**Gear hobbing machine for jobbing shops**

**Who and why**
- Repair and jobbing shops cut spur gears, helical gears and worm wheels in batches of one to fifty.
- They have good setters but no programmers.

**Work**
- Gears up to 630 mm diameter and module 6 in steel. Up to 450 mm, the work must also be held at its far end.
- Face width or stack up to 250 mm; work up to 600 kg.
- Helix angles up to 40°, either hand.
- Gears with a 100 mm shaft standing out 650 mm on one side.
- Tooth quality: ISO 1328 grade 8.

**Must fit**
- Customers' hobs: 40 mm keyed bore, up to 170 mm diameter and 190 mm long.
- Hob arbors with Morse 5 shank and M20 drawbar; work fixtures for 22 mm T-slots (DIN 650).
- Supply: 400 V, three phases, 50 Hz, at most 12 kW connected.

**Duty**
- Two shifts, flooded with cutting oil, which must stay out of the gear oil.
- Hob speeds 50 to 280 rpm.
- Wear spread over at least 120 mm of hob length without resetting by hand.

**Site**
- Floor space 4.0 x 2.0 m with doors shut, without the electrical cabinet.
- Height up to 2.6 m with movable fittings folded down.
- Up to 8.5 t, lifted in one piece.
- Levelled on an ordinary shop floor, without a pit.

**Business**
- 60 machines a year.
- Works cost up to €110,000.

**Our shop**
- We are machine tool builders with a few fitters skilled in scraping and aligning.
- Largest piece we can machine: 3.5 m.
- Patterns and special tools: €60,000 in all.

---

**What the cut asks**

I take 8 kN along the cut and 4 kN radially, an estimate that covers a module 7 hob; together 9 kN. At 27 m/min the cut needs 8 kN × 0.45 m/s = 3.6 kW. A 7.5 kW motor leaves room for losses in a long gear train.

**Decisions**

1. **The work stands upright.** On a horizontal 48 mm arbor over a 700 mm span, 600 kg would sag about 0.8 mm. On a vertical axis the weight rests on a flat ring. The land is 530 to 579 mm across, less its oil groove: 5,900 N / 32,200 mm² = 0.18 N/mm² from the work. At the ring's edge, 8 kN of cut on a 630 mm gear's rim adds about 0.8. A plain, scraped bearing is enough and costs less than a large rolling one. A tapered bronze journal, 200 to 220 mm, centres the table. Table and spindle are bored 120 mm for shafts, 750 mm deep.

2. **The column moves, not the table.** A moving table would have to carry the tailstock as well as the work, and the coolant trough would grow with the travel. So table and tailstock are bolted to the bed, and the column slides. The price is about 2.8 t on the ways. Two 140 mm ways under a 1,040 mm foot carry that at about 0.1 N/mm². The hob stands 60 to 475 mm from the work axis. A 630 mm gear and a 170 mm hob need 400 mm, which leaves 75 mm to back off.

3. **Gears, not electronics, tie hob to table.** Servo drives and a control would take, by my estimate, a third of the works cost, and these customers have no programmers. Change gears set the ratio. As geared, the table turns once for 20 hob turns: 60/80 × 72/60 × 70/60 × 1/84 against 18/72. A bevel differential adds the helix. For spur gears its self-locking worm holds the cage still.

4. **The last step to the table sets tooth spacing.** The index wheel has 84 teeth of module 6, 504 mm across, so its errors grow only 1.25 times at the rim of a 630 mm gear. The worm's two flanks have leads 1.5% over and under nominal. Shifting it 1 mm with horseshoe shims takes up 0.03 mm of backlash, without moving the wheel.

5. **The hob drive turns three corners.** Splined shafts follow column and carriage, joined by mitre gears of module 4 with 20 teeth. The 18:72 reduction comes last, at the hob, so the mitres carry a quarter of its torque. With the largest hob that is 8 kN × 85 mm / 4 = 170 N m, or about 240 N/mm² at the tooth root.

6. **The hob spindle slides through its wheel.** The hob slide shifts 140 mm by motor while the gears stay in mesh. The arbor is held at both ends. Taken as a simple beam between bush and front bearing, it sees 9,000 × 207 × 301 / 508 = 1.1 million N mm, or 200 N/mm² at the keyway. It reverses at every turn, so fatigue at the keyway, with the torque, must be worked out before 16MnCr5 is settled.

7. **Slides stay pressed while they feed.** On the column and on the hob slide, two spring packs of 3,750 N each push the gib. The drag is 2 × 3,750 × 0.15 × 2 faces = 2.3 kN, under half the shift drive's 4.8 kN. Whether the rest carries the tilted slide's weight is still to be calculated.

8. **The carriage hangs on its screw.** Tr65x10 hangs from taper bearings in the cap, so the carriage's weight pulls it straight. With 9 kN of weight and 8 kN of cut it needs about 80 N m. Its 3° lead angle is self-locking, so no counterweight is needed. Two nuts, shimmed apart, take up play.

9. **Two oils, two sets of drains.** Dams keep the flood in the table's trough, from which it drains to a sump in the bed. An 18 mm kerb under the column catches gear oil and leads it to its own tank.

**Making 60 a year**

- Large iron castings: GJL-300, cast from foam that the iron burns away. This needs no stored patterns and no draft, and spares the tooling budget. The bed is 3,090 mm long, within our 3.5 m. Its ways are induction hardened and ground.
- Small covers, nut bracket and oil trough: sand cast.
- Column and tailstock ways: C45 strips, hardened on the track and ground, then screwed on.
- Spur gears: mostly 16MnCr5, hobbed, case-hardened and ground.
- Worm wheels: bronze, with throat and teeth cut on five axes, which saves a special hob for each size. Four of the seven worm pairs share one size, module 3 with 40 teeth.
- Shafts: mostly 42CrMo4, turned, with ground seats. Most gear seats are 30 mm, so keys and bearings repeat.
- Guards and sheet covers: laser cut, and folded where needed.
- Bought: motors, pumps, clutches, bearings, belt, seals, valves, switches.

**Assembly**

1. Set the bed on nine levelling pads; fit motor, pumps and hydraulics.
2. Build the table unit with wheel and worm; bolt it into the bed.
3. Build the column aside: upright shaft, feed box, ways, carriage with head, axial screw and cap.
4. Lower it onto the bed; fit keepers and the radial nut's bracket.
5. Align the tailstock column over the arbor and bolt it down.
6. Slide on the gearbox with its three long shafts; fit change gears, belt and guards.
7. Add flap, wiring, pipes, covers and chip tray.

Dowelled joints between castings are aligned first, then reamed through both pieces.

**Check against the brief**

- 630 mm gears: met. With the tailstock slide raised, they clear its ways by 18 mm.
- 450 mm held at the top: met for a 250 mm stack on the arbor supplied, with sleeves to fill out its stem up to the nut.
- Module 6 in steel: to be tested.
- Worm wheels: met; the column feeds radially to 60 mm from the work axis.
- 250 mm face: met; hob travel is 455 mm. The blank needs a packing ring of 10 mm or more, as the lowest hob position is only 8 mm above the arbor's seat. Gears with a root under 105 mm need more, to keep the hob off the arbor's foot.
- 600 kg: met; the table is rated for 700 kg.
- 40° helix: missed low on the column. The head swivels 45° each way, but at 40° its long end hangs about 600 mm below the hob axis. Tilted that way, the head meets the bed unless the hob stays nearly 400 mm over the table. Tilted either way, it meets the table on small gears. Such blanks must be packed up, which leaves less face to cut. Column and tailstock must grow by 190 mm (400 − 210), with a stand to match under the blank and an arbor as much longer, or a 250 mm stack leaves no thread for the nut; that makes the machine 2,552 mm tall and less stiff.
- 100 x 650 mm shafts: the table's bore takes them, 120 x 750 mm. The end hangs in the coolant room. Such gears need a hollow stand over 210 mm high, the hob's lowest position, and a centre above; neither is in the model yet.
- Grade 8: to be tested.
- Hobs, Morse 5, T-slots: met. A 170 mm hob has 20 mm of room round it in the slide. Short rings must make up the hob's length, as the arbor's spacers are 110 mm each.
- Hob speeds: missed at the low end. Interchangeable pairs give 58 to 283 rpm and more (1,450 × 90/280 × 40/80 / 4 for the lowest). A main-shaft wheel over 80 teeth would touch the index quadrant's boss. A 170 mm hob then runs at 31 m/min instead of 27. A frequency inverter must slow the main motor to 43 Hz (50 × 50/58.3) for 50 rpm, which adds to the works cost. Only the pair for 129 rpm is in the parts list; the other pairs, and change gears for other tooth counts, must be added.
- Hob shift: met, 140 mm.
- Two shifts: not shown; bearings, mitres and worms need a life calculation.
- Oils kept apart: to be tested.
- Floor space: met, 3.50 x 1.66 m, or about 1.73 m over the coolant hose. The guard must keep within the 0.27 m of width that is left.
- Height: met, 2,362 mm with the lamp folded down, and 2,552 mm once the column has grown.
- Mass: to be weighed. 7 t is specified; my estimate is 7.5 t, and 8 t with about 0.2 t for the added height and 0.3 t for the guards, against 8.5 t allowed. Two bars through the bed are to lift it whole; their strength and its balance have yet to be proved.
- Supply: met, 10 kW at 400 V.
- No pit: met, by the levelling pads.
- Works cost: not costed, nor are patterns and special tools; both sums are due before release. Mechanical gearing, foam patterns, plain table bearings and shared gear sizes serve it.

**Weak spots I must still close**

- Each mitre pair has 0.12 mm of backlash; the final reduction lessens its effect at the hob but does not remove it. The remainder must be set against grade 8; grinding less off the backs of the mitres' hubs can reduce it.
- Only 85 mm is free between arbor and raised tailstock. Thicker single blanks go on with the arbor off the table. Buyers must say if that will do; if not, the slide must rise 165 mm more (250 − 85).
- The cutting zone is open and the feed shaft runs bare. Every machine needs an interlocked guard round the cutting zone, and a telescopic sleeve on each shaft behind the column, whose rear box backs too close to the gearbox for one cover over both.

**Still an open machine, and too short for steep helices**

The model that follows shows the machine without these changes. Guarding, the added height and the open sums above hold up its release; the inverter goes into the separate cabinet and can follow before delivery.

design.py (build123d, millimetres) builds the pieces and their assembly, and ends with product, the parts list, where each made piece names the folder of its shop programs. Its other words: bodies: what moves as one, the first standing still; joins: how the copies of a body hold; joints: a tree, each at 0 in the pose drawn; stops: copies that meet at the end of a range; couples: gears, screws, belts and cables; followers: pushed along until they touch; order: each copy with the way it comes from, and how far; show: about six seconds of the product at work; beside: lies by the product; carries: the load of its use; yearly: how many are made in a year; spec: the ratings, loads, sizes and flows of such a product; drives: what moves each axis; tools: tool points with their payload; harnesses: wires and cables with their ends, holds and runs, cut to length; tolerances: datums, sizes and fits that matter, by piece. Part 1 of 13:

FILE: design.py
"""Vertical gear hobbing machine for gears to 710 mm and module 7, geared for 20 spur teeth.

The datum is the table's axis on the floor: x runs toward the main column, the operator stands at -y.
The large castings are dimensioned from that datum, those of the hob head from the hob's centre.
Shafts, gears and bushes lie along their own z; covers lie on their own z = 0.
"""

import math
from collections import defaultdict, namedtuple
from contextlib import contextmanager

from build123d import *


# ---------------------------------------------------------------- Fits and standards
WALL, DRAFT, COVER_EDGE = 25, 1, 4  # of the large castings; degrees on the small ones; radius
PLAY, TIGHT, DRIVEN = 0.05, 0.015, 0.045  # running clearance, press fit beside a key or shoulder, press fit that holds by itself
FLANK_PLAY, END_PLAY, CLOCKED = 0.12, 0.3, 0.5  # of a sliding spline; along a stud or spindle; of a spigot that is set true by dial gauge
SEAT, SLIP = 30 + TIGHT, 30 - PLAY  # shaft under a fixed gear or bearing; under a change gear
BUSH_PLAY = 0.1  # of a journal in a bush, which closes by half of that when it is pressed in
JOURNAL = 30 - BUSH_PLAY  # under a loose gear
PRESSURE_ANGLE, BACKLASH = 20, 0.15
THREAD_PLAY = 0.03  # of a lead screw in its nut, in pitches
NUT_SET, NUT_FLANGE, COUNTER_NUT, NUT_SHIM = 0.14, 22, 30, 1  # the two axial nuts are shimmed apart, each so far toward its own flank
PITCHES = {4: 0.7, 5: 0.8, 6: 1, 8: 1.25, 10: 1.5, 12: 1.75, 16: 2, 20: 2.5, 36: 4}
CLEARANCE_HOLES = {4: 4.5, 5: 5.5, 6: 6.6, 8: 9, 10: 11, 12: 13.5, 16: 17.5, 20: 22}
CAP_HEADS = {4: (7, 3), 5: (8.5, 4), 6: (10, 5), 8: (13, 6), 10: (16, 8), 12: (18, 10), 16: (24, 14), 20: (30, 17)}  # ISO 4762: head, socket
NUTS = {10: (16, 8.4), 12: (18, 10.8), 16: (24, 14.8), 20: (30, 18), 36: (55, 31)}  # ISO 4032: flats, height
LOCK_NUTS = {30: (1.5, 45, 12), 50: (1.5, 70, 14), 60: (2, 80, 16)}  # pitch, outside, width
WASHERS = {12: (13, 24, 2.5), 16: (17, 30, 3), 20: (21, 37, 3)}  # ISO 7089: hole, outside, thickness
SPRING_WASHERS = {6: (6.4, 14, 1.5), 10: (10.5, 23, 2.5)}  # DIN 6796, pressed flat
KEYS = {24: (8, 7, 4), 28: (8, 7, 4), 30: (8, 7, 4), 35: (10, 8, 5), 38: (10, 8, 5), 40: (10, 8, 5)}  # by shaft: width, height, depth in the shaft
KEY_LENGTH, LEAD_IN = 25, 0.8
Keying = namedtuple("Keying", "long count")  # a pair lies opposite; at 140 N m their flanks bear 100 N/mm2 or less
ONE_KEY, MITRE_KEYS, DRIVE_KEYS = Keying(KEY_LENGTH, 1), Keying(28, 2), Keying(36, 2)
BEARINGS = {"6205": (25, 52, 15), "6206": (30, 62, 16), "6207": (35, 72, 17), "6008": (40, 68, 15), "6210": (50, 90, 20), "6015": (75, 115, 20),
            "30206": (30, 62, 17.25), "30210": (50, 90, 21.75), "30211": (55, 100, 22.75), "32012": (60, 95, 23)}
SPLINE, SPINDLE_SPLINE = (6, 26, 32, 6), (8, 46, 54, 9)  # ISO 14: count, minor, major, width
PLUG_THREAD, SMALL_GLASS_THREAD = 42, 33.25  # M42x1.5, G1
Pipe = namedtuple("Pipe", "d pitch")
G_QUARTER, G_HALF, G_THREE_QUARTERS = Pipe(13.16, 1.337), Pipe(20.96, 1.814), Pipe(26.44, 1.814)  # ISO 228
PORT_DEPTH, PASSAGE, TUBE, TUBE_BEND, TUBE_STOP, UNION_LENGTH, ELBOW = 16, 7, (10, 1), 25, 14, 27, 20  # steel tube 10 x 1 in unions to ISO 8434-1
CLIP_GROOVE, CLIP_SLOT, CLIP_THICK, CLIP_END = 28.6, 1.6, 1.5, 5  # DIN 471 on a shaft of 30
SEAL_BORE, SEAL_WIDTH, GASKET = 52, 7, 1  # DIN 3760
RING_CORD, RING_GROOVE = 2.5, (2, 3.2)  # of an O-ring on a spigot; its groove's depth and width
DOWEL, HINGE_PIN, LATCH_BORE, IDLER_SEAT = 10, 12, 14, 24
OILER, OIL_HOLE = (10, 11.5), 6  # DIN 3410 F
WIPER_HEIGHT, WIPER_FELT, WIPER_PLATE, WIPER_LIP, WIPER_ROOM = 26, 5, 2, 1.5, 14
LOCKING_SCREW, GIB_DIMPLE = (10, 20), 2  # a gib's screw, and its seat in the gib
SLIDE_CLAMP, COLUMN_CLAMPS, HEAD_CLAMPS = (20, 24, 26), (-300, 300), (-52, 52)  # its thread, its seat over the gib and its collar; its places along the gibs
CLAMP_SPRINGS = (18, 9.2, 12.4)  # DIN 2093 A 18, four sets of three: outside, hole, and height as fitted, at 3750 N; 13.6 when free

# ---------------------------------------------------------------- Gearing
GEAR_MODULE, GEAR_HUB, HUB_D, BUSH_D = 2.5, 30, 44, 36  # feed, index and lead gears
SPEED_MODULE, SPEED_HUB, SPEED_TEETH = 3, 40, (63, 57)  # five pairs of 120 teeth give ten speeds; this one 129 rpm
INDEX_TEETH, FEED_TEETH, LEAD_TEETH = (72, 60, 70, 60), (72, 72), (60, 60, 80, 48)  # change gears; index = 28 / teeth, lead = 10.313 sin helix / module
PINION, IDLER, TAKE_OFF, CLUTCH_TEETH, LEAD_WHEEL = 48, 80, 60, 40, 72  # fixed gears
HEAVY_MODULE, HEAD_TEETH, CAP_TEETH = 4, (18, 72), (34, 72)
MITRE_MODULE, MITRE_TEETH, MITRE_FACE, MITRE_BACKLASH = 4, 20, 18, 0.12  # the backlash is a pair's
MITRE_FRONT, MITRE_BACK, MITRE_HUB, SLEEVE_END = 30, 45, 60, 100  # from the apex
MITRE_END = MITRE_FRONT - CLIP_END  # where its shaft ends
DUAL_LEAD, INDEX_WORM_HALF = 0.015, 65  # the index worm's flanks have leads 1.5% over and under: each mm of shift takes up 0.03 of backlash
Worm = namedtuple("Worm", "module teeth d starts thinned dual", defaults=[BACKLASH, 0])  # worm and wheel are each thinned so much
INDEX_WORM, SLIDE_WORM, FEED_WORM, SWIVEL_WORM = Worm(6, 84, 80, 1, 0.02, DUAL_LEAD), Worm(3, 40, 40, 1), Worm(120 / 38, 38, 40, 4), Worm(3, 100, 40, 1)
WORM_TIP, WORM_NECK, WORM_HALF = 46, 31, 25
WHEEL_RIM, WHEEL_SECTIONS = 1.5, 7  # a worm wheel's rim stands so many modules over its pitch circle; its flanks are lofted through so many planes
INDEX_CENTRES, WORM_CENTRES, SWIVEL_CENTRES = [(w.module * w.teeth + w.d) / 2 for w in (INDEX_WORM, SLIDE_WORM, SWIVEL_WORM)]
PULLEYS, BELT_RIBS, BELT_PITCH = (90, 280), 4, 12  # XPZ
FEED_LEAD, RADIAL_LEAD, SHIFT_LEAD = 10, -5, 5  # the radial screw is left-handed: the feed that lowers the carriage plunges the column, at half the rate
CLUTCH_D, CLUTCH_BODY, CLUTCH_LENGTH, CLUTCH_LIFT, CLUTCH_PINS = 80, 30, 45, 3, 62
SPACER, TICK = 15, 0.5  # a scale's ticks are so deep, and twice as wide

# ---------------------------------------------------------------- Axes
TABLE_TOP, HOB_X, HOB_Z, SWIVEL = 900, 220, 1225, 2.5
RADIAL = (60 - HOB_X, 475 - HOB_X)  # hob axis to work axis 60 to 475
AXIAL = (TABLE_TOP + 210 - HOB_Z, TABLE_TOP + 665 - HOB_Z)  # hob axis 210 to 665 over the table
SWIVEL_LIMIT, SHIFT, TAIL_TRAVEL = 45, 70, (-200, 140)

# ---------------------------------------------------------------- Bed
BED_X, BED_HALF, BED_SOLE, DECK = (-820, 2270), 470, 60, 600
TROUGH_FRONT, TROUGH_END, TROUGH_TOP, GUTTER_TOP, RIM = -435, 490, 852, 655, 18
PEDESTAL_END, PEDESTAL_HALF, PEDESTAL_TOP = -365, 205, 895
WAY_X, WAY_Y, WAY_Z, WAY_BOX = (300, 1830), (235, 375), (705, 740), (222, 345)
BED_ROOMS = [(BED_X[0] + WALL, -420), (-400, -215), (-195, 185), (205, 760), (780, 1330), (1350, BED_X[1] - WALL)]  # between ribs
ANCHOR_POCKETS, ANCHOR_Y, ANCHOR_Z, BAR_HOLES = (-530, 620, 1395, 2120), 430, (98, 193), [(-343, 327), (1662, 509)]
BED_PLUGS, BED_GLASS, TABLE_GLASS, PACK_GLASS, BED_NIPPLE = [(356, 229), (356, 122)], (1953, 246), (38, 796), (-732, 176), (1826, 548)
FLOW_SIGHT_DEPTH, KERB, TROUGH_DRAINS, GUTTER_DRAINS = 60, (12, 25), ((230, 250, 270), (-385, -362)), (700, 397)
PAD, PAD_STUD = (215, 200), 42  # the stud stands so far from the outer edge
PADS = [(-548, 582), (-98, 540), (447, 540), (1415, 586), (1890, 536)]  # x, and how far the outer edge stands from the middle
RAIL_X, RAIL_Z = (-778, 470), 620
FLAP_X, FLAP_TOP, FLAP_AXIS, FLAP_HINGES = (TROUGH_END + 3, 1956), 846, (TROUGH_FRONT - 8, 648), (555, 930, 1475, 1885)
DOOR_Y, DOOR_Z, DOOR_THICK, DOOR_AXIS, DOOR_HINGES, DOOR_LATCH = (-290, 335), (85, 515), 35, (BED_X[0] - 22, -314), (153, 433), (285, 292)
DOOR_OPEN, FLAP_OPEN, CASE_OPEN, PANEL_OPEN = 184, 159, 157.7, 188.5  # where each meets the frame
TRAY = (1100, 590, 220)
MOTOR_PLATE_Z, MOTOR_HEIGHT, MOTOR_SHOULDER = (115, 135), 132, 1925  # IEC 132M
COOLANT_PUMP, OIL_PUMP, PUMP_OUTLET = (-268, 372, GUTTER_TOP), (1895, -72, DECK + 12), (70, 29)
SUMP_PORTS, CABLE_WAY, INNER_WALL = (-230, 230), (-370, 520), 16  # cored through the ribs
BAR_HOLE_D, CABLE_WAY_D, HOSE_WAY_D, TUNNEL_D, PUMP_WELLS, PUMP_PAD = 92, 70, 84, 72, (100, 76), 140  # cored
OIL_TANK, TERMINAL_ROOM = (1770, -34, 320), (-575, -330, 226)  # their inner walls
OIL_BAY, OIL_BAY_KERB, OIL_BAY_DRAIN, BAR_SLEEVE = (827, 1806), 18, (1788, -195), 116  # between the ways, under the column at any place; round the rear lifting bar
CONDUIT_SEAT, CORE_PLUGS = (-342, 247), [(0, 817), (62, 774)]  # in the bed's end wall
CHIP_SLOT_X, CHIP_SILL, CHUTE, CHUTE_SLOPE, CHUTE_TAB = (-170, 160), TRAY[2] + 20, (320, 150, 35, 2), 30, (30, 42)  # chute: width, ramp, lip, sheet
INDEX_BEARING, LATCH_SEAT, LATCH_TONGUE, LATCH_PIN, LATCH_BAR = WAY_X[0] + 14, DOOR_THICK + WALL, (42, 6), 11, 36
RADIAL_DOGS, DOG_Y, DOG_HEIGHT, SWITCH_HEIGHT, SWITCH_TRAVEL = (380, -380), -366, 24, 42, 6  # depth dog and return dog
DOG_PITCH, DOG_SLOTS = 24, 48  # of the holes that a dog is set along; from its middle to that of its slots

# ---------------------------------------------------------------- Table
TABLE_D, TABLE_RIM, TABLE_BORE, TABLE_BORE_DEPTH = 630, 70, 120, 750
SLOT_ANGLES, T_SLOT = (6, 126, 246), ((22, 22), (38, 38.5))  # T-slot 22, DIN 650: width and depth of its throat and of its foot
HOUSING_FLANGE, HOUSING_D, HOUSING_ROOM, HOUSING_LIP, HOUSING_SPIGOT, JOURNAL_SEAT = 720, 590, 530, 582, 300, 240
RING_BEARING, INDEX_Z, WHEEL_WIDTH, JOURNAL_Z, JOURNAL_D = 835, 690, 56, (440, 640), (200, 220)
WORM_BEARING, WORM_HOUSING, INDEX_MUFF, WORM_STUB = 160, 200, (225, 296), 30  # from the worm's middle
JOURNAL_COLLAR = (252, 8)
ARBOR_FLANGE, ARBOR_BOLTS, ARBOR_SHOULDER, ARBOR_BARREL, ARBOR_SOCKET = (265, 32), 110, 600, (105, 202), (42, 100)
WHEEL_BORE, SPINDLE_SPIGOT, OIL_RING, OIL_GROOVE, WORM_SHIM, WORM_SEAL = 380, 160, 556, (6, 2), 10, (55, 72, 8)
BATH_FLOOR, BATH_LEVEL, BATH_PAD = DECK + 32, INDEX_Z - 20, 302  # the index worm's oil

# ---------------------------------------------------------------- Tailstock
TAIL_TOP, TAIL_KNEE, TAIL_FRONT, TAIL_LEAN, TAIL_TOP_HALF, TAIL_FLOOR = 2000, 1300, -433, 48, 187, 937
TAIL_BAR_HOLE, STEADY_SEAT, CLAMP_SLIT, CLAMP_SLIT_X = 56, 50, 3, (-280, 56)
TAIL_WAY_X, TAIL_WAY_HALF, TAIL_WAY_FOOT, TAIL_WAY_LINE = (-365, -330), 140, 1185, 78
TAIL_SLIDE_Z, TAIL_SLIDE_HALF, ARM_Z, ARM_HALF, CLAMP_AT = (1400, 1865), 170, (1603, 1697), 55, (-125, 1690)
CLAMP_SWING = 248.2  # until the lever meets the slide
CYLINDER_X, CYLINDER_BORE, CYLINDER_FLOOR, PISTON, PISTON_SEAL, ROD_D, ROD_LUG = -520, 40, 50, 44, 15, 22, (1640, 1680)
CYLINDER_ROOF, GLAND_THREAD, GLAND_SEAL, CYLINDER_FLAT = CYLINDER_FLOOR + PISTON + TAIL_TRAVEL[1] - TAIL_TRAVEL[0], 24, 30, 36
TAIL_GIB, TAIL_GIB_SCREWS, HOSE_WAY, VALVE_WALL, VALVE_PORTS, VALVE_BLOCK_TOP = 6, (-150, -50, 50, 150), (-680, 75), 35, (-22, -50), 34
TAIL_GLASS, TAIL_SWITCH, TAIL_THROTTLE = (-604, -192, 1847), (-598, -201, 1531), (-466, -PEDESTAL_HALF, 1249)
VALVE_SEAL, TAIL_NIPPLES, TAIL_WAY_OIL = (24, 3.2), (59, -43), (42, 0)  # O-ring seat round a cartridge; nipples over the glass; oil hole in a way

# ---------------------------------------------------------------- Column, cap and carriage
FOOT_X, FOOT_HALF, FOOT_TOP = (460, 1500), 412, 830
COLUMN_X, COLUMN_HALF, COLUMN_TOP, NECK_HALF = (737, 1500), 270, 2120, 182
STOREYS, FEED_ROOM, RECESS_X = [(1130, 1440), (1460, 1770), (1790, COLUMN_TOP - WALL)], (812, 1105), (640, 860, 975)
COLUMN_WAY_X, COLUMN_WAY_Y, COLUMN_WAY_LINE, GIB = (550, 605), (148, 226), 165, 12
CAP_X, CAP_TOP, CAP_FLOOR, CAP_GEARS, CAP_NOSE, LID_SPLIT, LID = (515, 1495), 2278, 2200, 2222, 465, 880, 38
CARRIAGE_FACE, CARRIAGE_HALF, CARRIAGE_Z = 480, 278, (FOOT_TOP - AXIAL[0], 1668)
AXIAL_SCREW, AXIAL_SCREW_D, AXIAL_THREAD = (561, 61), 65, (1445, 2062)  # Tr65x10
UPRIGHT_X, MAIN_SHAFT, FEED_SHAFT = 900, (0, 790), (-225, 1006)
UPRIGHT_BEARING = COLUMN_TOP + WALL - BEARINGS["6205"][2]  # the upright shaft hangs on it
HAND_X, HAND_Z, WORM_Y, FEED_WALL = 837, (1012, 822), -144, -78  # axial and radial hand shafts
FEED_PLATE_X, FEED_PLATE_Y, FEED_PLATE_Z = (739, 1498), (-300, -COLUMN_HALF), (768, 1137)
FEED_REAR = FEED_SHAFT[0] + MITRE_HUB + GEAR_HUB  # the inner bearings of the feed gears
RISER = (HAND_X + WORM_CENTRES, WORM_Y)  # upright feed shaft
RADIAL_SCREW, RADIAL_SCREW_D, RADIAL_LUGS, LUG_HALF = (WORM_Y, HAND_Z[1] - WORM_CENTRES), 50, (25, 55), 48  # Tr50x5 LH
RADIAL_NUT_X = HAND_X + RADIAL_LUGS[1] + RADIAL[1]
CARRIAGE_GIB_SCREWS, COLUMN_GIB_SCREWS = (1023, 1129, 1438, 1587), (550, 850, 1150, 1450)
REAR_BOX, REAR_COVER_UP = (170, 1090), 120  # depth and height
PANEL_X, PANEL_Z, PANEL_FRONT, BOARD_Y = (780, 1420), (1180, 1570), -328, -296
BUTTON_COLUMNS, BUTTON_ROWS, STOP_AT, MODE_AT = (-92, -10, 72), (133, 71, 9, -53), (-76, -129), (56, -135)  # on the button plate
PANEL_DOOR_X, PANEL_DOOR_AXIS, PANEL_DOOR_HINGES, WINDOW = (1110, PANEL_X[1]), (PANEL_X[1] + 7, PANEL_FRONT - 6), (1225, 1505), (1267, 1375)
PANEL_KNUCKLES = (1216, 1515)
LAMP_Y, LAMP_SHOULDER, LAMP_ELBOW, LAMP_WRIST, LAMP_EYE, LAMP_EYE_D, LAMP_ROD = -334, (826, 1982), (1045, 2149), (1058, 1715), 12, 38, 11
LAMP_SOCKET, LAMP_SOCKET_D, LAMP_THREAD = (52, 96), 40, 8  # along the holder; across; how far an arm goes into its eye
LAMP_PIN, LAMP_PIN_RADIUS, LAMP_PIN_ANGLES, LAMP_GROOVE = 3, 11, (70, 250), (105, 215)  # pins in the tapped eyes and the base run in grooves and spare the cord
NEEDLE_VALVES = [(-70, 32), (5, 32), (-49, -79), (74, -79)]
NEEDLE_NOSE, NEEDLE_SEAT = 14, 12.5  # a valve's nose passes its thread, and seals in a reamed bore that starts so deep
FEED_GLASS, LEVEL_GLASS, FEED_PLUG, CAP_GLASS = (1081, 1089), (1349, 836), (HAND_X, 921), (849, 2237)
OIL_PORT_UP, OIL_SUPPLY, OIL_GALLERY, OIL_CHANNEL = 124, 40, 4, (6, 3)  # in the valve panel
WAY_OIL, WAY_OIL_X, WAY_OIL_Y, WAY_OIL_Z, CAP_SPOUTS = (6, 1.5), (FOOT_X[0] + 40, FOOT_X[1] - 13), 255, 885, [(1110, -20), (1110, 130)]
COLUMN_OIL_Y, COLUMN_OIL_Z, WICK, TROUGH_WALL, TROUGH_SPOUT = -100, 1118, 3, 6, (190, 20, 10)  # the gallery from the oil pump; the spout's reach, width and depth
FOOT_BOX, FLOOR_PLUG, AXIAL_DOG, AXIAL_PLUNGERS, PLUNGER_TIP = MAIN_SHAFT[1] - 62, 92, 47, (0, -22), 62
DIAL_D, DIAL_BORE, DIAL_TICKS, LID_ROOF, PANEL_PIN, HOOD_LIP, LAMP_BASE_HEIGHT = 66, 25, (25, 12), 14, 6, 22, 50
DIAL_SPIGOT, DIAL_SEAL = 15, 40  # of the ring behind a dial
SLEEVE_BLOCK, RISER_TUNNEL, COLUMN_BAR_HOLE, FRONT_RECESS, HOOD_SEAT = 58, 68, 80, (76, 15), 120
CARRIAGE_BACK, CARRIAGE_OIL_Y, CARRIAGE_OIL_Z = 140, COLUMN_WAY_LINE + 30, (CARRIAGE_Z[0] + 40, CARRIAGE_Z[1])

# ---------------------------------------------------------------- Hob head, from the hob's centre
HEAD_X, HEAD_Y, HEAD_HALF, DRUM_D, HEAD_SEAT = (60, 225), (-375, 550), 182, 550, CARRIAGE_FACE - HOB_X
PINION_X = HEAVY_MODULE * sum(HEAD_TEETH) / 2
SPIGOT, SWIVEL_BOLTS, SWIVEL_BOLT_ANGLES, SWIVEL_STOP, SWIVEL_FLANGE = (170, 20), 235, (70, 110, 225, 315), 188, 50
SWIVEL_SLOT, SWIVEL_WORM_X, SWIVEL_WORM_Z, SWIVEL_RIM, SWIVEL_WHEEL_ROOM = (16, 26), 517, HOB_Z - SWIVEL_CENTRES, 20, SWIVEL_CENTRES - 14
SWIVEL_SLOT_WIDTHS, SWIVEL_ENTRY, SWIVEL_SHAFT_D, STOP_PIN, STOP_PIN_DEPTH = (18, 31), 12, 20, 12, 34  # T-slot 18, DIN 650; the angle at which its bolts go in
DRUM_SOLE = 195  # the drum is flat underneath, and passes over the table at the lowest setting
DRUM_RIM, DRUM_DEPTH, SLIDE_BODY, ARBOR_FLATS, ARBOR_NUT_FLATS = 42, 110, 133, (45, (-45, -5)), 46
GUARD_SEAT, GUARD_END, FLANGE_SPIGOT, SHIFT_JOURNAL, SHIFT_TRACK_WIDTH = 100, 840, (136, 12), 15, 20
SLIDE_Y, SLIDE_FACE, SLIDE_STEP, SLIDE_BACK, SLIDE_HALF, CRADLE_D = (-325, 450), 35, 90, 128, 150, 210
NOSE_Y, SPINDLE_HOUSING, SUPPORT_Y, SUPPORT_BOLTS = 220, (290, 420), (-240, -165), 117
HEAD_CHANNEL, MITRE_COVER, MITRE_COVER_ROOM = SLIDE_BACK + 2, (160, 12), (120, 7)  # the cover lies sunk in the channel behind the slide
DRIVE_SLOT = 20  # the nose stands so far before its taper, and takes the arbor's flats; DIN 2201
ARBOR_COLLAR, HOB_SPACER, SPINDLE_END = 160, 110, 725
CASE_Y, CASE_COVER = (HEAD_Y[1], 630), 32
PINION_HUB = (CASE_Y[0] + BEARINGS["6206"][2], CASE_Y[1] - CLIP_END)  # between its bearings in the case and in the cover
SHIFT_SCREW, SHIFT_SCREW_D, SHIFT_NUT = (165, -84), 28, (220, 280)  # Tr28x5
SHIFT_NUT_LENGTH, SHIFT_NUT_SET = 38, 0.065  # a counter nut takes the rest; they are drawn together, each so far toward its own flank
SHIFT_WHEEL_Y, SHIFT_MOTOR_X = CASE_Y[1] + CASE_COVER + SPACER + GEAR_HUB / 2, 240
MORSE_5 = (44.399, 0.0526, 129.5)  # mouth, taper, length
UNION_Z, PIPE_Z, PIPE_ENDS, LOOP_START, LOOP_D, DISTRIBUTOR = 72, 106, [(-8, -176), (0, 270)], (-20, -192), 94, (-300, 117)
COOLANT_HOSE, HOSE_TAIL = 34, 42
HEAD_GIB, HEAD_GIB_SCREWS, HEAD_KEEPER = 6, (-360, -155, 155, 360), (864, 57)
SHIFT_PLUNGERS, SHIFT_TRACK, SLIDE_TONGUE = [(26, -30), (26, 30)], 4.5, 112  # on the limit switch; the depth of their track in the slide
COCK_X, COCK_AXIS, COCK_TOP, COCK_PLUG, COCK_BORE, COCK_HANDLE, NOZZLE, NOZZLE_BEND = (-40, 16), (-18, 26), 62, 22, 12, 27, (22, 1.5), 44

# ---------------------------------------------------------------- Gearbox; shafts along x are (y, z), shafts along y are (x, z)
GEARBOX_X, GEARBOX_HALF, GEARBOX_TOP, GEARBOX_WALL = (1960, 2370), 385, 1245, (2005, 2045)
PLATE_BACK, CASE_BACK, DOOR_BACK, CASE_FOOT = 2400, 2500, 2572, 365
SPEED_PLANE, CHANGE_PLANES, LEAD_PLANES = 2405, (2450, 2480, 2510), (435, 465)
PULLEY_X, DIFFERENTIAL_X, CAGE_HALF, LEAD_CASE_BACK = 1972, 2222, 79, 567
LEAD_CASE_X, LEAD_CASE_Z, CAGE_D, CAGE_BELL = (2022, 2440), (708, 1142), 170, (196, 2204)  # the bell that carries the cage: across, and where it ends
INPUT_SHAFT = (SPEED_MODULE * sum(SPEED_TEETH) / 2, MAIN_SHAFT[1])
DIFFERENTIAL, LAY_SHAFT, INDEX_SHAFT = (105, 930), (-105, 916), (-INDEX_CENTRES, INDEX_Z)
CROSS_SHAFT, CAGE_WORM = (GEARBOX_WALL[1] + SPACER + MITRE_HUB, FEED_SHAFT[1]), (2328, DIFFERENTIAL[1] + WORM_CENTRES)
QUADRANT_BOSS, QUADRANT_LIFT, QUADRANT_THICK = 56, 15, 25
REVERSING_ARM, REVERSING_SLOT = 20, (38, 110)  # its thickness; its slot, from the stud
STUD_D, STUD_THREAD, PULLEY_SEAT, PULLEY_HUB = 18, 12, 28, (-18, 26)
OVERFLOW, OVERFLOW_D, OIL_LEVEL, OIL_INLET, GEARBOX_DRAIN, LEAK_DRAIN = (2200, -320), 32, 846, (105, 1135), (2320, 640), (1938, -215)
CAGE_WINDOW, CAGE_WINDOWS, CAGE_WINDOW_Z, CAGE_GALLERY = 25, 8, -39, (10, 3)  # over the input sun's teeth; the width and depth of the cage's oil grooves
SPRAY_JET, DRIP_JET, STUD_OIL, STUD_GROOVE = 1, 0.5, 3, (4, 0.6)  # at 2 bar the jets give 0.6 and 0.14 L/min; a stud's cross hole, and its groove
DRIP_Y, DRIP_X, DRIP_Z = (-250, 220), (2550, 2432), 1240  # the ends of the pipe over the change gears
CASE_DRAIN, CASE_SILL, DOOR_SEAL = (-100, 395), 35, (6, 4, 8)  # the change gears' oil runs back to the tank; the seal's side, its rebate and the lip round it
Motor = namedtuple("Motor", "body long flange spigot circle screw shaft reach key")
MAIN_MOTOR, RAPID_MOTOR, SHIFT_MOTOR = Motor(258, 425, 104, 0, 0, 0, 38, 80, 10), Motor(174, 258, 140, 95, 115, 8, 24, 50, 8), Motor(110, 170, 80, 50, 65, 5, 9, 20, 3)

# ---------------------------------------------------------------- Electrics
SIGNAL, POWER, MAIN_CABLE, TRUNK = 6, 8, 12, 17  # cable diameters
GLANDS = {SIGNAL: (12, 14, 19), POWER: (16, 18, 21), MAIN_CABLE: (20, 22, 24), TRUNK: (25, 28, 28)}  # EN 62444: thread, flats, length
TERMINAL, TERMINAL_HALF, TERMINAL_ENTRY = 6, 21, 75  # a terminal's width, half its length, and its wire entry over the wall
JUNCTION, JUNCTION_SHEET, LEAD_HOLE, LEAD_EYE = (480, 330, 130), 2, 12, 15
CONNECTOR_WINDOW, CONNECTOR_BACK, PIN_PITCH, CONTACT_DEPTH = (88, 37), 12, 5, 44
PANEL_WINDOW, REAR_WINDOW = ((848, 1074), (1221, 1531)), ((-140, 85), (1355, 1430))  # through the column's walls
BRUSH_RADIUS, BRUSH_ANGLES, BRUSH_STUD, BRUSH_EYE = 60, (90, 165), 165, 12  # at the axial and the radial clutch


# ---------------------------------------------------------------- Features that many pieces share
X, Y, Z = Vector(1, 0, 0), Vector(0, 1, 0), Vector(0, 0, 1)
CUT = Mode.SUBTRACT
STANDING, HANGING = (Align.CENTER, Align.CENTER, Align.MIN), (Align.CENTER, Align.CENTER, Align.MAX)
ACROSS = {"x": Plane.YZ, "y": Plane.XZ, "z": Plane.XY}  # sketch axes: (y, z), (x, z), (x, y)


def frame(origin, way, side=None):
    """A place whose z points along way, and whose x along side."""
    return Plane(origin=origin, z_dir=way, x_dir=side or (Y if abs(way.X) > 0.5 else X)).location


def polar(r, degrees, centre=(0, 0)):
    return centre[0] + r * math.cos(math.radians(degrees)), centre[1] + r * math.sin(math.radians(degrees))


def circle_of(d, count, start=0):
    return [polar(d / 2, start + 360 * k / count) for k in range(count)]


def grid(us, vs):
    return [(u, v) for u in us for v in vs]


def both(size, middle=0):
    return middle - size, middle + size


def spaced(first, last, count):
    return [first + (last - first) * k / (count - 1) for k in range(count)]


def meet(a, to_a, b, to_b):
    """The point at these distances from a and b, on the left of the line from a to b."""
    span = math.dist(a, b)
    swing = math.acos((to_a**2 + span**2 - to_b**2) / (2 * to_a * span))
    return polar(to_a, math.degrees(math.atan2(b[1] - a[1], b[0] - a[0]) + swing), a)


def prism(axis, span, corners, mode=Mode.ADD):
    """Extrudes an outline along an axis. A corner's third number is its radius."""
    with BuildSketch(ACROSS[axis].offset(-max(span) if axis == "y" else min(span))) as outline:
        points = [c[:2] for c in corners]
        turning = sum(a[0] * b[1] - a[1] * b[0] for a, b in zip(points, points[1:] + points[:1]))
        Polygon(*(points if turning > 0 else points[::-1]), align=None)
        for radius in sorted({c[2] for c in corners if len(c) > 2 and c[2]}):
            fillet([v for v in outline.vertices() if any(c[2:] == (radius,) and math.dist(c[:2], (v.X, v.Y)) < 1e-4 for c in corners)], radius)
    extrude(outline.sketch, abs(span[1] - span[0]), dir=ACROSS[axis].z_dir, mode=mode)


def block(xs, ys, zs, mode=Mode.ADD, **radius):
    """A box between limits. x=, y= or z= rounds the four edges along that axis."""
    ((axis, r),) = radius.items() or [("z", 0)]
    span, (u0, u1), (v0, v1) = {"x": (xs, ys, zs), "y": (ys, xs, zs), "z": (zs, xs, ys)}[axis]
    with BuildSketch(ACROSS[axis].offset(-max(span) if axis == "y" else min(span))) as outline:
        with Locations(((u0 + u1) / 2, (v0 + v1) / 2)):
            RectangleRounded(abs(u1 - u0), abs(v1 - v0), r) if r else Rectangle(abs(u1 - u0), abs(v1 - v0))
    extrude(outline.sketch, abs(span[1] - span[0]), mode=mode)


def boss(axis, span, d, *centres, mode=Mode.ADD):
    """Cylinders along an axis."""
    with BuildSketch(ACROSS[axis].offset(-max(span) if axis == "y" else min(span))) as outline:
        with Locations(*(centres or [(0, 0)])):
            Circle(d / 2)
    extrude(outline.sketch, abs(span[1] - span[0]), mode=mode)


def bore(axis, span, d, *centres):
    boss(axis, span, d, *centres, mode=CUT)


def turned(profile, at=Location(), mode=Mode.ADD):
    """Revolves a closed profile of (diameter, z)."""
    with BuildSketch(Plane(at * Plane.XZ.location)) as half:
        Polygon(*[(d / 2, z) for d, z in profile], align=None)
    revolve(half.sketch.faces(), Axis.Z.located(at), mode=mode)


def stepped(start, steps, hole=0, edge=1.0, at=Location()):
    """A shaft or bush along z from start. Each step is (diameter, where it ends). Both ends are chamfered."""
    profile, z = [], start
    for d, end in steps:
        profile, z = profile + [(d, z), (d, end)], end
    first, last = steps[0][0], steps[-1][0]
    turned([(hole, start), (first - 2 * edge, start), (first, start + edge), *profile[1:-1], (last, z - edge), (last - 2 * edge, z), (hole, z)], at)


def hexagon(span, flats, mode=Mode.ADD):
    prism("z", span, circle_of(flats / math.cos(math.pi / 6), 6), mode)


def square(span, flats, corners):
    """A driving square to DIN 79, milled on a turned diameter."""
    with BuildSketch(Plane.XY.offset(span[0])) as section:
        Circle(corners / 2)
        Rectangle(flats, flats, mode=Mode.INTERSECT)
    extrude(section.sketch, span[1] - span[0])


def key_seat(d, z, length, turn=0):
    """A DIN 6885 keyway in a shaft along z, on its +x side."""
    width, _, deep = KEYS[d]
    with BuildSketch(Plane(Rot(0, 0, turn) * frame((d / 2 - deep, 0, z), X, Z))) as slot:
        SlotOverall(length, width)
    extrude(slot.sketch, deep + 1, mode=CUT)


def keyed_bore(d, span, keys=1):
    """A bore along z with a DIN 6885 keyway on its +x side; a second one lies opposite."""
    width, high, deep = KEYS[d]
    with BuildSketch(Plane.XY.offset(min(span))) as hole:
        Circle(d / 2)
        for k in range(keys):
            Rectangle(d / 2 + high - deep + 0.3, width, rotation=180 * k, align=(Align.MIN, Align.CENTER))
    extrude(hole.sketch, abs(span[1] - span[0]), mode=CUT)


def lead_ins(d, span):
    """Chamfers both mouths of a bore along z."""
    for z, inward in zip(sorted(span), (LEAD_IN, -LEAD_IN)):
        turned([(0, z), (d + 2 * LEAD_IN, z), (d, z + inward), (0, z + inward)], mode=CUT)


def ring_groove(across, span):
    """A square groove about z between two diameters."""
    turned([(across[0], span[0]), (across[1], span[0]), (across[1], span[1]), (across[0], span[1])], mode=CUT)


def o_ring_groove(d, z):
    """The groove of an O-ring on a spigot that goes into a bore of this size."""
    ring_groove((d - 2 * RING_GROOVE[0], d + 1), both(RING_GROOVE[1] / 2, z))


def clip_groove(z, way=1):
    """The groove of a circlip that lies against a hub's face at z."""
    ring_groove((CLIP_GROOVE, 32), (z, z + way * CLIP_SLOT))


HOLE_SETS = []


@contextmanager
def hole_set():
    """The holes that are drilled or tapped inside are one feature of a large casting."""
    HOLE_SETS.append([])
    yield
    add(HOLE_SETS.pop(), mode=CUT)


def drilled(d, deep, *faces):
    """Holes down from the origin of each face."""
    with Locations(*faces):
        holes = Cylinder(d / 2, deep, align=HANGING, mode=Mode.PRIVATE if HOLE_SETS else CUT)
    for waiting in HOLE_SETS:
        waiting.extend(holes.solids())


def port(deep, *faces):
    """G1/4 ports to ISO 1179, with the passage behind them."""
    drilled(G_QUARTER.d, PORT_DEPTH, *faces)
    drilled(PASSAGE, deep, *faces)


def oiler_holes(deep, *faces):
    """The seats of ball oilers, with the passage behind them."""
    drilled(OILER[0], OILER[1] + 3, *faces)
    drilled(OIL_HOLE, deep, *faces)


def stud_oil_way(d, z):
    """A cross hole and a groove, by which the oil in a stud's bore reaches the bush that runs on it."""
    bore("x", (0, d), STUD_OIL, (0, z))
    ring_groove((d - 2 * STUD_GROOVE[1], d + 1), both(STUD_GROOVE[0] / 2, z))


def splines(span, size=SPLINE, mode=Mode.ADD):
    """An ISO 14 section along z. The clearance comes off the shaft."""
    count, minor, major, width = size
    play, flank_play = (0, 0) if mode == CUT else (PLAY, FLANK_PLAY)
    with BuildSketch(Plane.XY.offset(min(span))) as section:
        with PolarLocations(major / 4, count):
            Rectangle(major / 2 + 2, width - flank_play)
        Circle((major - 10 * play) / 2, mode=Mode.INTERSECT)
        Circle((minor - play) / 2)
    extrude(section.sketch, abs(span[1] - span[0]), mode=mode)


def tooth_outline(module, count, helix=0.0, backlash=BACKLASH):
    """Involute teeth of 20 degrees, 2.25 modules deep, with a tooth on +x. The module is the one across the axis."""
    normal = module * math.cos(math.radians(helix))
    angle = math.atan(math.tan(math.radians(PRESSURE_ANGLE)) / math.cos(math.radians(helix)))
    pitch = module * count / 2
    base, root, tip = pitch * math.cos(angle), pitch - 1.25 * normal, pitch + normal

    def half(r):
        roll = math.acos(min(base / r, 1))
        return math.degrees((math.pi * module / 2 - backlash) / (2 * pitch) + math.tan(angle) - angle - math.tan(roll) + roll)

    edges, foot, flare = [], max(base, root), 0.9 * (count < 20)  # degrees that the hob leaves at a pinion's root
    for k in range(count):
        at = 360 * k / count
        for side in (-1, 1):
            edges.append(Edge.make_three_point_arc(*[polar(r, at + side * half(r)) for r in (foot, (foot + tip) / 2, tip)]))
            if foot > root:
                edges.append(Edge.make_line(polar(root, at + side * (half(root) + flare)), polar(foot, at + side * half(foot))))
        edges.append(Edge.make_three_point_arc(*[polar(tip, at + side * half(tip)) for side in (-1, 0, 1)]))
        edges.append(Edge.make_three_point_arc(*[polar(root, a) for a in (at + half(root) + flare, at + 180 / count, at + 360 / count - half(root) - flare)]))
    return Face(Wire(edges))


def spur_teeth(module, count, span):
    extrude(Pos(0, 0, span[0]) * tooth_outline(module, count), span[1] - span[0], dir=Z)


def worm_flanks(worm, wider):
    """Each flank of a worm's groove as (side, lead, where it passes +x at the pitch circle). The groove is so much wider than half a pitch."""
    pitch = math.pi * worm.module
    return [(side, pitch * worm.starts * (1 - side * worm.dual), side * (pitch / 2 + wider) / 2) for side in (-1, 1)]


def wheel_gap(worm, z):
    """The gap that a hob of the worm's shape rolls into the wheel in the plane z, next to a tooth on +x. The worm points along -y."""
    pitch, tip, slope = worm.module * worm.teeth / 2, worm.d / 2 + 1.25 * worm.module, math.tan(math.radians(PRESSURE_ANGLE))
    sides = []
    for side, lead, start in worm_flanks(worm, -worm.thinned):
        rise, next_tooth = lead / math.tau, (side > 0) * math.tau / worm.teeth
        rolling = rise * worm.teeth / worm.starts

        def cut_by(r, touching=True):  # the wheel's radius and angle where the hob's flank, at its own radius r, touches it or stands deepest
            near = math.sqrt(r**2 - z**2)
            x, y = pitch + worm.d / 2 - near, rise * math.asin(z / r) - start - side * slope * (r - worm.d / 2)
            beside = touching * (rolling - x) / (side * slope * near / r + rise * z / r**2)
            return math.hypot(x, beside), math.degrees(math.atan2(beside, x) - (beside - y) / rolling + next_tooth)

        last = next(r for r in spaced(tip, abs(z) + 1, 400) if cut_by(r)[0] > pitch + (WHEEL_RIM + 0.1) * worm.module)
        sides.append([Vector(*polar(*point), z) for point in [cut_by(tip, False)] + [cut_by(r) for r in spaced(tip - 0.1 * worm.module, last, 5)]])
    edges = [Edge.make_line(sides[0][end], sides[1][end]) for end in (0, -1)]
    return Wire(edges + [edge for root, *flank in sides for edge in (Edge.make_line(root, flank[0]), Edge.make_spline(flank, parameters=spaced(0, 1, len(flank))))])


def wheel_teeth(worm, width):
    """A throated worm wheel's rim about z = 0. It wraps round its right-handed worm, so that their flanks touch along a line."""
    pitch, steps = worm.module * worm.teeth / 2, [360 * k / worm.teeth for k in range(worm.teeth)]
    with BuildSketch(Plane.YZ) as section:
        Rectangle(pitch + WHEEL_RIM * worm.module, width, align=(Align.MIN, Align.CENTER))
        with Locations((pitch + worm.d / 2, 0)):
            Circle(worm.d / 2 - worm.module, mode=CUT)
    gap = Solid.make_loft([wheel_gap(worm, z) for z in spaced(*both(width / 2 + 0.1), WHEEL_SECTIONS)])
    gashed = revolve(section.sketch, Axis.Z, mode=Mode.PRIVATE) - gap
    crest = [face for face in (gashed - gap.rotate(Axis.Z, steps[-1])).faces() if face.geom_type != GeomType.BSPLINE and face.bounding_box().size.Y < pitch / 2]
    tooth = gashed.faces().filter_by(GeomType.BSPLINE) + crest
    sides = [Face(Wire([edge.rotate(Axis.Z, step, True) for edge in tooth.edges().filter_by_position(Axis.Z, *both(1e-4, z)) for step in steps])) for z in both(width / 2)]
    add(Solid(Shell([face.rotate(Axis.Z, step, True) for step in steps for face in tooth] + sides)), clean=False)


Groove = namedtuple("Groove", "d deep pitch wide flank starts middle left", defaults=[0, False])  # wide at the diameter d; its middle passes +x at z = middle


def worm_groove(worm):
    pitch = math.pi * worm.module
    wide = pitch / 2 + 2 * worm.module * math.tan(math.radians(PRESSURE_ANGLE)) + BACKLASH * worm.starts
    return Groove(worm.d + 2 * worm.module, 2.25 * worm.module, pitch, wide, PRESSURE_ANGLE, worm.starts)


def trapezoid_groove(d, lead):  # ISO 2904; the lead of a left-handed thread is negative
    pitch = abs(lead)
    return Groove(d, pitch / 2 + 0.5, pitch, 0.634 * pitch, 15, 1, left=lead < 0)


def nut_groove(name, d, lead, shift=0):
    """The same thread in a nut, where it is cut outward from the bore and takes the screw's ridge."""
    pitch = abs(lead)
    x, y, z = (PLACES[f"{name} nut"][0].inverse() * PLACES[f"{name.split()[0]} screw"][0] * Pos(1, 0, pitch / 2)).position
    return Groove(d - pitch, -pitch / 2 - 0.5, pitch, (0.634 + THREAD_PLAY) * pitch, 15, 1, round((z + shift - lead * math.atan2(y, x) / math.tau) % pitch, 2), lead < 0)


def helical_groove(groove, span):
    """Cuts a groove along a span of a shaft or a bore, and out at both ends."""
    d, deep, pitch, wide, flank, starts, middle, left = groove
    lead, slope, rim = pitch * starts, math.tan(math.radians(flank)), d / 2 + math.copysign(0.3, deep)
    with BuildSketch(Plane.XZ) as gap:
        top, low = wide / 2 + 0.3 * slope, wide / 2 - abs(deep) * slope
        Polygon((d / 2 - deep, -low), (rim, -top), (rim, top), (d / 2 - deep, low), align=None)
    one_turn = Solid.sweep(gap.sketch.face(), Wire([Edge.make_helix(lead, lead, d / 2, lefthand=left)]), is_frenet=True)
    faces = one_turn.faces()
    ends, skin = faces.sort_by(SortBy.AREA)[:2].sort_by(Axis.Z), faces.sort_by(SortBy.AREA)[2:]
    for start in range(starts):
        first = middle + (math.floor((span[0] - middle) / pitch - 0.45) - start) * pitch
        turns = [Pos(0, 0, first + k * lead) for k in range(math.ceil((span[1] + 0.45 * pitch - first) / lead))]
        add(Solid(Shell([turns[0] * ends[0], *[turn * face for turn in turns for face in skin], turns[-1] * ends[1]])), mode=CUT, clean=False)


def dual_lead_groove(worm, half):
    """Cuts a right-handed thread about z = 0 that thickens toward +z."""
    heights, count = (-1.25 * worm.module, worm.module + 0.3), math.ceil(half / (math.pi * worm.module) + 0.5)
    corners = [[Pos(0, 0, start + side * up * math.tan(math.radians(PRESSURE_ANGLE)) + k * lead) * Edge.make_helix(lead, lead, worm.d / 2 + up) for k in range(-count, count)]
               for side, lead, start in worm_flanks(worm, worm.thinned) for up in heights[::-side]]
    skin = [Face.make_surface_from_curves(*pair) for one, other in zip(corners, corners[1:] + corners[:1]) for pair in zip(one, other)]
    ends = [Face(Wire.make_polygon([turns[-end] @ end for turns in corners])) for end in (0, 1)]
    add(Solid(Shell(skin + ends)), mode=CUT, clean=False)


def mitre_teeth():
    """The straight teeth of a mitre gear whose apex is the origin and whose back faces +z, with a tooth on +x."""
    cone, lean = MITRE_MODULE * MITRE_TEETH / math.sqrt(2), math.sqrt(0.5)
    base, angle = cone * math.cos(math.radians(PRESSURE_ANGLE)), math.radians(PRESSURE_ANGLE)
    root, tip = cone - 1.2 * MITRE_MODULE, cone + MITRE_MODULE

    def point(r, at, side):  # from the back cone, along its ray to the plane z = 1
        roll = math.acos(min(base / r, 1))
        half = (math.pi * MITRE_MODULE / 2 - MITRE_BACKLASH / 2) / (2 * cone) + math.tan(angle) - angle - math.tan(roll) + roll
        return Vector(*polar(r / (2 * cone - r), at + side * math.degrees(half) / lean), 1)

    def section(z):
        edges = []
        for at in range(0, 360, 360 // MITRE_TEETH):
            for side in (-1, 1):
                edges.append(Edge.make_three_point_arc(*[point(r, at, side) * z for r in (root, cone, tip)]))
            edges.append(Edge.make_line(point(tip, at, -1) * z, point(tip, at, 1) * z))
            edges.append(Edge.make_line(point(root, at, 1) * z, point(root, at + 360 / MITRE_TEETH, -1) * z))
        return Wire(edges)

    add(Solid.make_loft([section(MITRE_FRONT - 5), section(MITRE_BACK)], ruled=True))
    toe, heel = (cone - MITRE_FACE) / lean, cone / lean
    turned([(0, MITRE_FRONT), (2 * (toe - MITRE_FRONT), MITRE_FRONT), (2 * (toe - 20), 20), (2 * (heel - 20), 20), (2 * (heel - MITRE_BACK), MITRE_BACK), (0, MITRE_BACK)], mode=Mode.INTERSECT)


def rod(start, end, d):
    with Locations(Plane(origin=start, z_dir=Vector(end) - Vector(start))):
        Cylinder(d / 2, math.dist(start, end), align=STANDING)


def tube(path, d, wall):
    with BuildSketch(Plane(origin=path @ 0, z_dir=path % 0)) as ring:
        Circle(d / 2)
        Circle(d / 2 - wall, mode=CUT)
    sweep(ring.sketch, path)


class Screws:
    """A pattern of cap screws on a joint face z = 0. Their heads bear at z = grip, or on spring washers that lie there."""

    def __init__(self, d, length, grip, points, sprung=False):
        self.d, self.length, self.grip, self.points, self.sprung = d, length, grip, points, sprung

    def seats(self, faces, z):
        return [face * Pos(*point, z) for face in faces or [Location()] for point in self.points]

    def clear(self, *faces, over=0):
        """Clearance holes, counterbored where the piece is thicker than the grip."""
        with Locations(*self.seats(faces, self.grip)):
            Cylinder(CLEARANCE_HOLES[self.d] / 2, self.grip, align=HANGING, mode=CUT)
            Cylinder(CAP_HEADS[self.d][0] / 2 + 1, over or self.d + 3, align=STANDING, mode=CUT)

    def tap(self, *faces, spare=0):
        drilled(self.d, math.ceil(self.length - self.grip + spare + 3 * PITCHES[self.d] + 1), *self.seats(faces, 0))


# ---------------------------------------------------------------- Gear centres, joint faces and screw patterns
def centres(*teeth, module=GEAR_MODULE):
    return module * sum(teeth) / 2


def on_front(x, y, z):
    """A place on a face that looks at the operator: its x to the right, its y up."""
    return frame((x, y, z), -Y)


def on_left(x, y, z):
    return frame((x, y, z), -X, -Y)


FIRST_IDLER = meet((HAND_X, HAND_Z[0]), centres(CLUTCH_TEETH, IDLER), (HAND_X, HAND_Z[1]), centres(CLUTCH_TEETH, IDLER))
SECOND_IDLER = (FIRST_IDLER[0] + centres(IDLER, IDLER), FIRST_IDLER[1])
FEED_MITRE = (SECOND_IDLER[0] + math.sqrt(centres(IDLER, PINION) ** 2 - (FEED_SHAFT[1] - SECOND_IDLER[1]) ** 2), FEED_SHAFT[1])
FEED_SLEEVE_X = (FEED_MITRE[0] + MITRE_HUB - 6, FEED_MITRE[0] + SLEEVE_END)
CAP_IDLER = meet(AXIAL_SCREW, centres(*CAP_TEETH, module=HEAVY_MODULE), RISER, centres(*CAP_TEETH, module=HEAVY_MODULE))
INDEX_IDLER = meet(INDEX_SHAFT, centres(PINION, IDLER), LAY_SHAFT, centres(PINION, IDLER))
INDEX_REVERSER = polar(centres(INDEX_TEETH[0], PINION), 90, DIFFERENTIAL)
INDEX_STUD = meet(LAY_SHAFT, centres(*INDEX_TEETH[2:]), INDEX_REVERSER, centres(PINION, INDEX_TEETH[1]))
LEAD_SHAFT, LEAD_CLUTCH_Y = polar(centres(CLUTCH_TEETH, LEAD_WHEEL), -80, CROSS_SHAFT), LEAD_PLANES[0] + CLUTCH_LENGTH
LEAD_STUD = meet(CAGE_WORM, centres(*LEAD_TEETH[2:]) + 12, LEAD_SHAFT, centres(*LEAD_TEETH[:2]))  # swung out of mesh for spur teeth
FEED_WORM_Z = CROSS_SHAFT[1] + WORM_CENTRES
FEED_WORM_SHAFT = (LAY_SHAFT[0] - math.sqrt(centres(*FEED_TEETH) ** 2 - (FEED_WORM_Z - LAY_SHAFT[1]) ** 2), FEED_WORM_Z)
BELT_CENTRES = INPUT_SHAFT[1] - MOTOR_PLATE_Z[1] - MOTOR_HEIGHT
BELT_SLOT = both(32, PULLEY_X), both(135, INPUT_SHAFT[0])
BELL_WINDOW = both(28, CAGE_WORM[0]), both(CAGE_BELL[0] / 2, DIFFERENTIAL[0]), (CAGE_WORM[1] - 28, DIFFERENTIAL[1] + CAGE_BELL[0])  # for the cage's worm
PULLEY_RECESS = [(62, 32), (70, 7), (PULLEYS[1] - 46, 7), (PULLEYS[1] - 38, 32)]  # each side of the input pulley's web

Cover = namedtuple("Cover", "wide high thick at screws")


def cover(wide, high, thick, at, d=6, length=16, grip=None, across=2):
    """A plate with screws along two edges, sunk unless a grip is given."""
    return Cover(wide, high, thick, at, Screws(d, length, grip or thick - d - 1, grid(spaced(*both(wide / 2 - 14), across), both(high / 2 - 14))))


TERMINAL_COVER = cover(210, 240, 14, on_front(-680, -BED_HALF, 408))
BED_COVER = cover(285, 272, 14, on_front(1138, -BED_HALF, 388))
MOTOR_COVER = cover(440, 470, 4, frame((BED_X[1], INPUT_SHAFT[0], 305), X), grip=4)
VALVE_PLATE = cover(168, 138, 12, on_left(BED_X[0], -292, 744))
TAIL_SLOPE = frame((BED_X[0], 0, TAIL_KNEE), Vector(TAIL_KNEE - TAIL_TOP, 0, TAIL_LEAN).normalized(), -Y)
TAIL_COVER = cover(304, 372, 18, TAIL_SLOPE * Pos(0, 192), length=20, across=3)
TAIL_LID = cover(300, 330, 6, Pos(-600, 0, TAIL_TOP), grip=6)
VALVE_PANEL = cover(256, 284, 20, on_front(1353, FEED_PLATE_Y[0] - GASKET, 1034))._replace(screws=Screws(6, 20, 9, grid(both(114), (-128, 35))))
FEED_COVER = cover(280, 340, 3, on_front(1080, FEED_PLATE_Y[0], 958), grip=3)

GEARBOX_COVER = cover(286, 330, 24, on_front(2128, -GEARBOX_HALF - GASKET, 955))._replace(screws=Screws(8, 25, 13, grid(both(73), both(151)) + grid(both(129), both(100))))
GEARBOX_LID = cover(400, 750, 29, Pos(2168, 0, GEARBOX_TOP + GASKET), 8, 35, across=3)
GEARBOX_MOUTH, GEARBOX_HATCH = ((2055, 2340), both(335)), ((2055, 2245), (820, 1090))  # under the lid and behind the cover
BUTTON_PLATE = cover(268, 352, 2, on_front(961, PANEL_FRONT, 1376), 5, 12, 2)

BED_RAIL, RAIL_SCREWS = on_front(sum(RAIL_X) / 2, TROUGH_FRONT, RAIL_Z), Screws(6, 20, 11, grid(spaced(-610, 610, 8), [0]))
HINGE_SCREWS = Screws(5, 12, 3, grid(both(40), [-22]))
FLAP_LEAVES = [on_front(x, TROUGH_FRONT, FLAP_AXIS[1]) for x in FLAP_HINGES]
CASE_LEAVES = [frame((CASE_BACK, GEARBOX_HALF, z), Y, Z) for z in (520, 1090)]
MOTOR_BASE = Pos(MOTOR_SHOULDER, INPUT_SHAFT[0], MOTOR_PLATE_Z[1])
MOTOR_FEET, MOTOR_JACKS = grid((-267, -89), both(108)), grid((-330, -30), both(152))
MOTOR_SCREWS = [Screws(10, 35, 16, MOTOR_FEET[side::2]) for side in (0, 1)]
POWER_PACK, POWER_PACK_SCREWS = Pos(-610, -70, BED_SOLE + WALL), Screws(8, 25, 6, grid(both(110), both(135)))
LUBE_PUMP, LUBE_PUMP_SCREWS = on_left(BED_ROOMS[0][1], 190, 300), Screws(6, 16, 4, grid(both(60), [90]))
PUMP_SCREWS = Screws(6, 20, 10, circle_of(115, 4, 45))
HOSE_ANGLE, HOSE_BRACKET = (90, 8), frame((250, BED_HALF, GUTTER_TOP), Y)  # EN 10056 angle under the coolant hose's clamp
HOSE_BRACKET_SCREWS, HOSE_SEAT = Screws(8, 25, HOSE_ANGLE[1], grid(both(28), [68])), frame((0, 0, 49), -Y) * Rot(0, 0, 35)
CHUTE_FACE = Pos(sum(CHIP_SLOT_X) / 2, BED_HALF, CHIP_SILL + 3) * Rot(-CHUTE_SLOPE, 0, 0)
CHUTE_SEAT, CHUTE_SCREWS = frame(CHUTE_FACE.position, Y), Screws(6, 16, CHUTE[3], grid(both((CHUTE[0] - CHUTE_TAB[0]) / 2), [28]))
RADIAL_SWITCHES, RADIAL_SWITCH_SCREWS = [Pos(1000 + dog + end, DOG_Y, DECK) for dog, end in zip(RADIAL_DOGS, RADIAL)], Screws(5, 16, 8, grid(both(38), [0]))

HOUSING_SCREWS = Screws(16, 50, 28, [polar(335, a) for a in (-10, 30, 70, 110, 150, 190)])
HOUSING_DOWELS, TAIL_DOWELS = [polar(335, 90)], [(-416, -140), (-416, 140)]
FLOW_SIGHT, FLOW_INLET = on_front(TABLE_GLASS[0], TROUGH_FRONT, TABLE_GLASS[1]), frame((-18, 0, -48), -X)  # the table's oil passes its window
TABLE_OIL_PORT, OIL_GLAND = on_front(TABLE_GLASS[0], -303, TABLE_GLASS[1]), frame((PEDESTAL_END, (FLOW_SIGHT * FLOW_INLET).position.Y, TABLE_GLASS[1]), X)
BATH_GLASS, BATH_DRAIN, BATH_FILLER = frame((45, BATH_PAD, BATH_LEVEL - 4), Y), frame((-45, BATH_PAD, BATH_FLOOR + 11), Y), Pos(-140, -315, INDEX_Z + 72)
WHEEL_FACE, WHEEL_SCREWS = frame((0, 0, INDEX_Z + WHEEL_WIDTH / 2), -Z), Screws(12, 60, 42, circle_of(420, 8))
SPINDLE_SCREWS = Screws(12, 45, 25, circle_of(270, 6))
WORM_CAPS, WORM_CAP_SCREWS = [frame((side * WORM_HOUSING, *INDEX_SHAFT), X * side, Y * side) for side in (-1, 1)], Screws(8, 35, 12 + WORM_SHIM, circle_of(120, 4, 45))

TAIL_SCREWS = Screws(20, 70, TAIL_FLOOR - PEDESTAL_TOP, grid((-721, -541), both(165)))
TAIL_TOE_SCREWS = Screws(12, 60, TAIL_FLOOR - PEDESTAL_TOP, grid([-416], both(178)))
TAIL_WAYS = [frame((TAIL_WAY_X[0], side * TAIL_WAY_LINE, (TAIL_WAY_FOOT + TAIL_TOP + 10) / 2), X, Z * -side) for side in (-1, 1)]
TAIL_WAY_SCREWS = Screws(12, 45, 22, grid(spaced(-370, 370, 4), [0]))
TAIL_KEEPERS = [frame((TAIL_WAY_X[0] - PLAY, side * 156, sum(TAIL_SLIDE_Z) / 2), -X, Z * side) for side in (-1, 1)]
TAIL_KEEPER_SCREWS = Screws(10, 35, 20, grid(spaced(-200, 200, 4), [0]))
CYLINDER, CYLINDER_SCREWS = Pos(CYLINDER_X, 0, TAIL_FLOOR), Screws(10, 35, 12, circle_of(96, 4, 45))
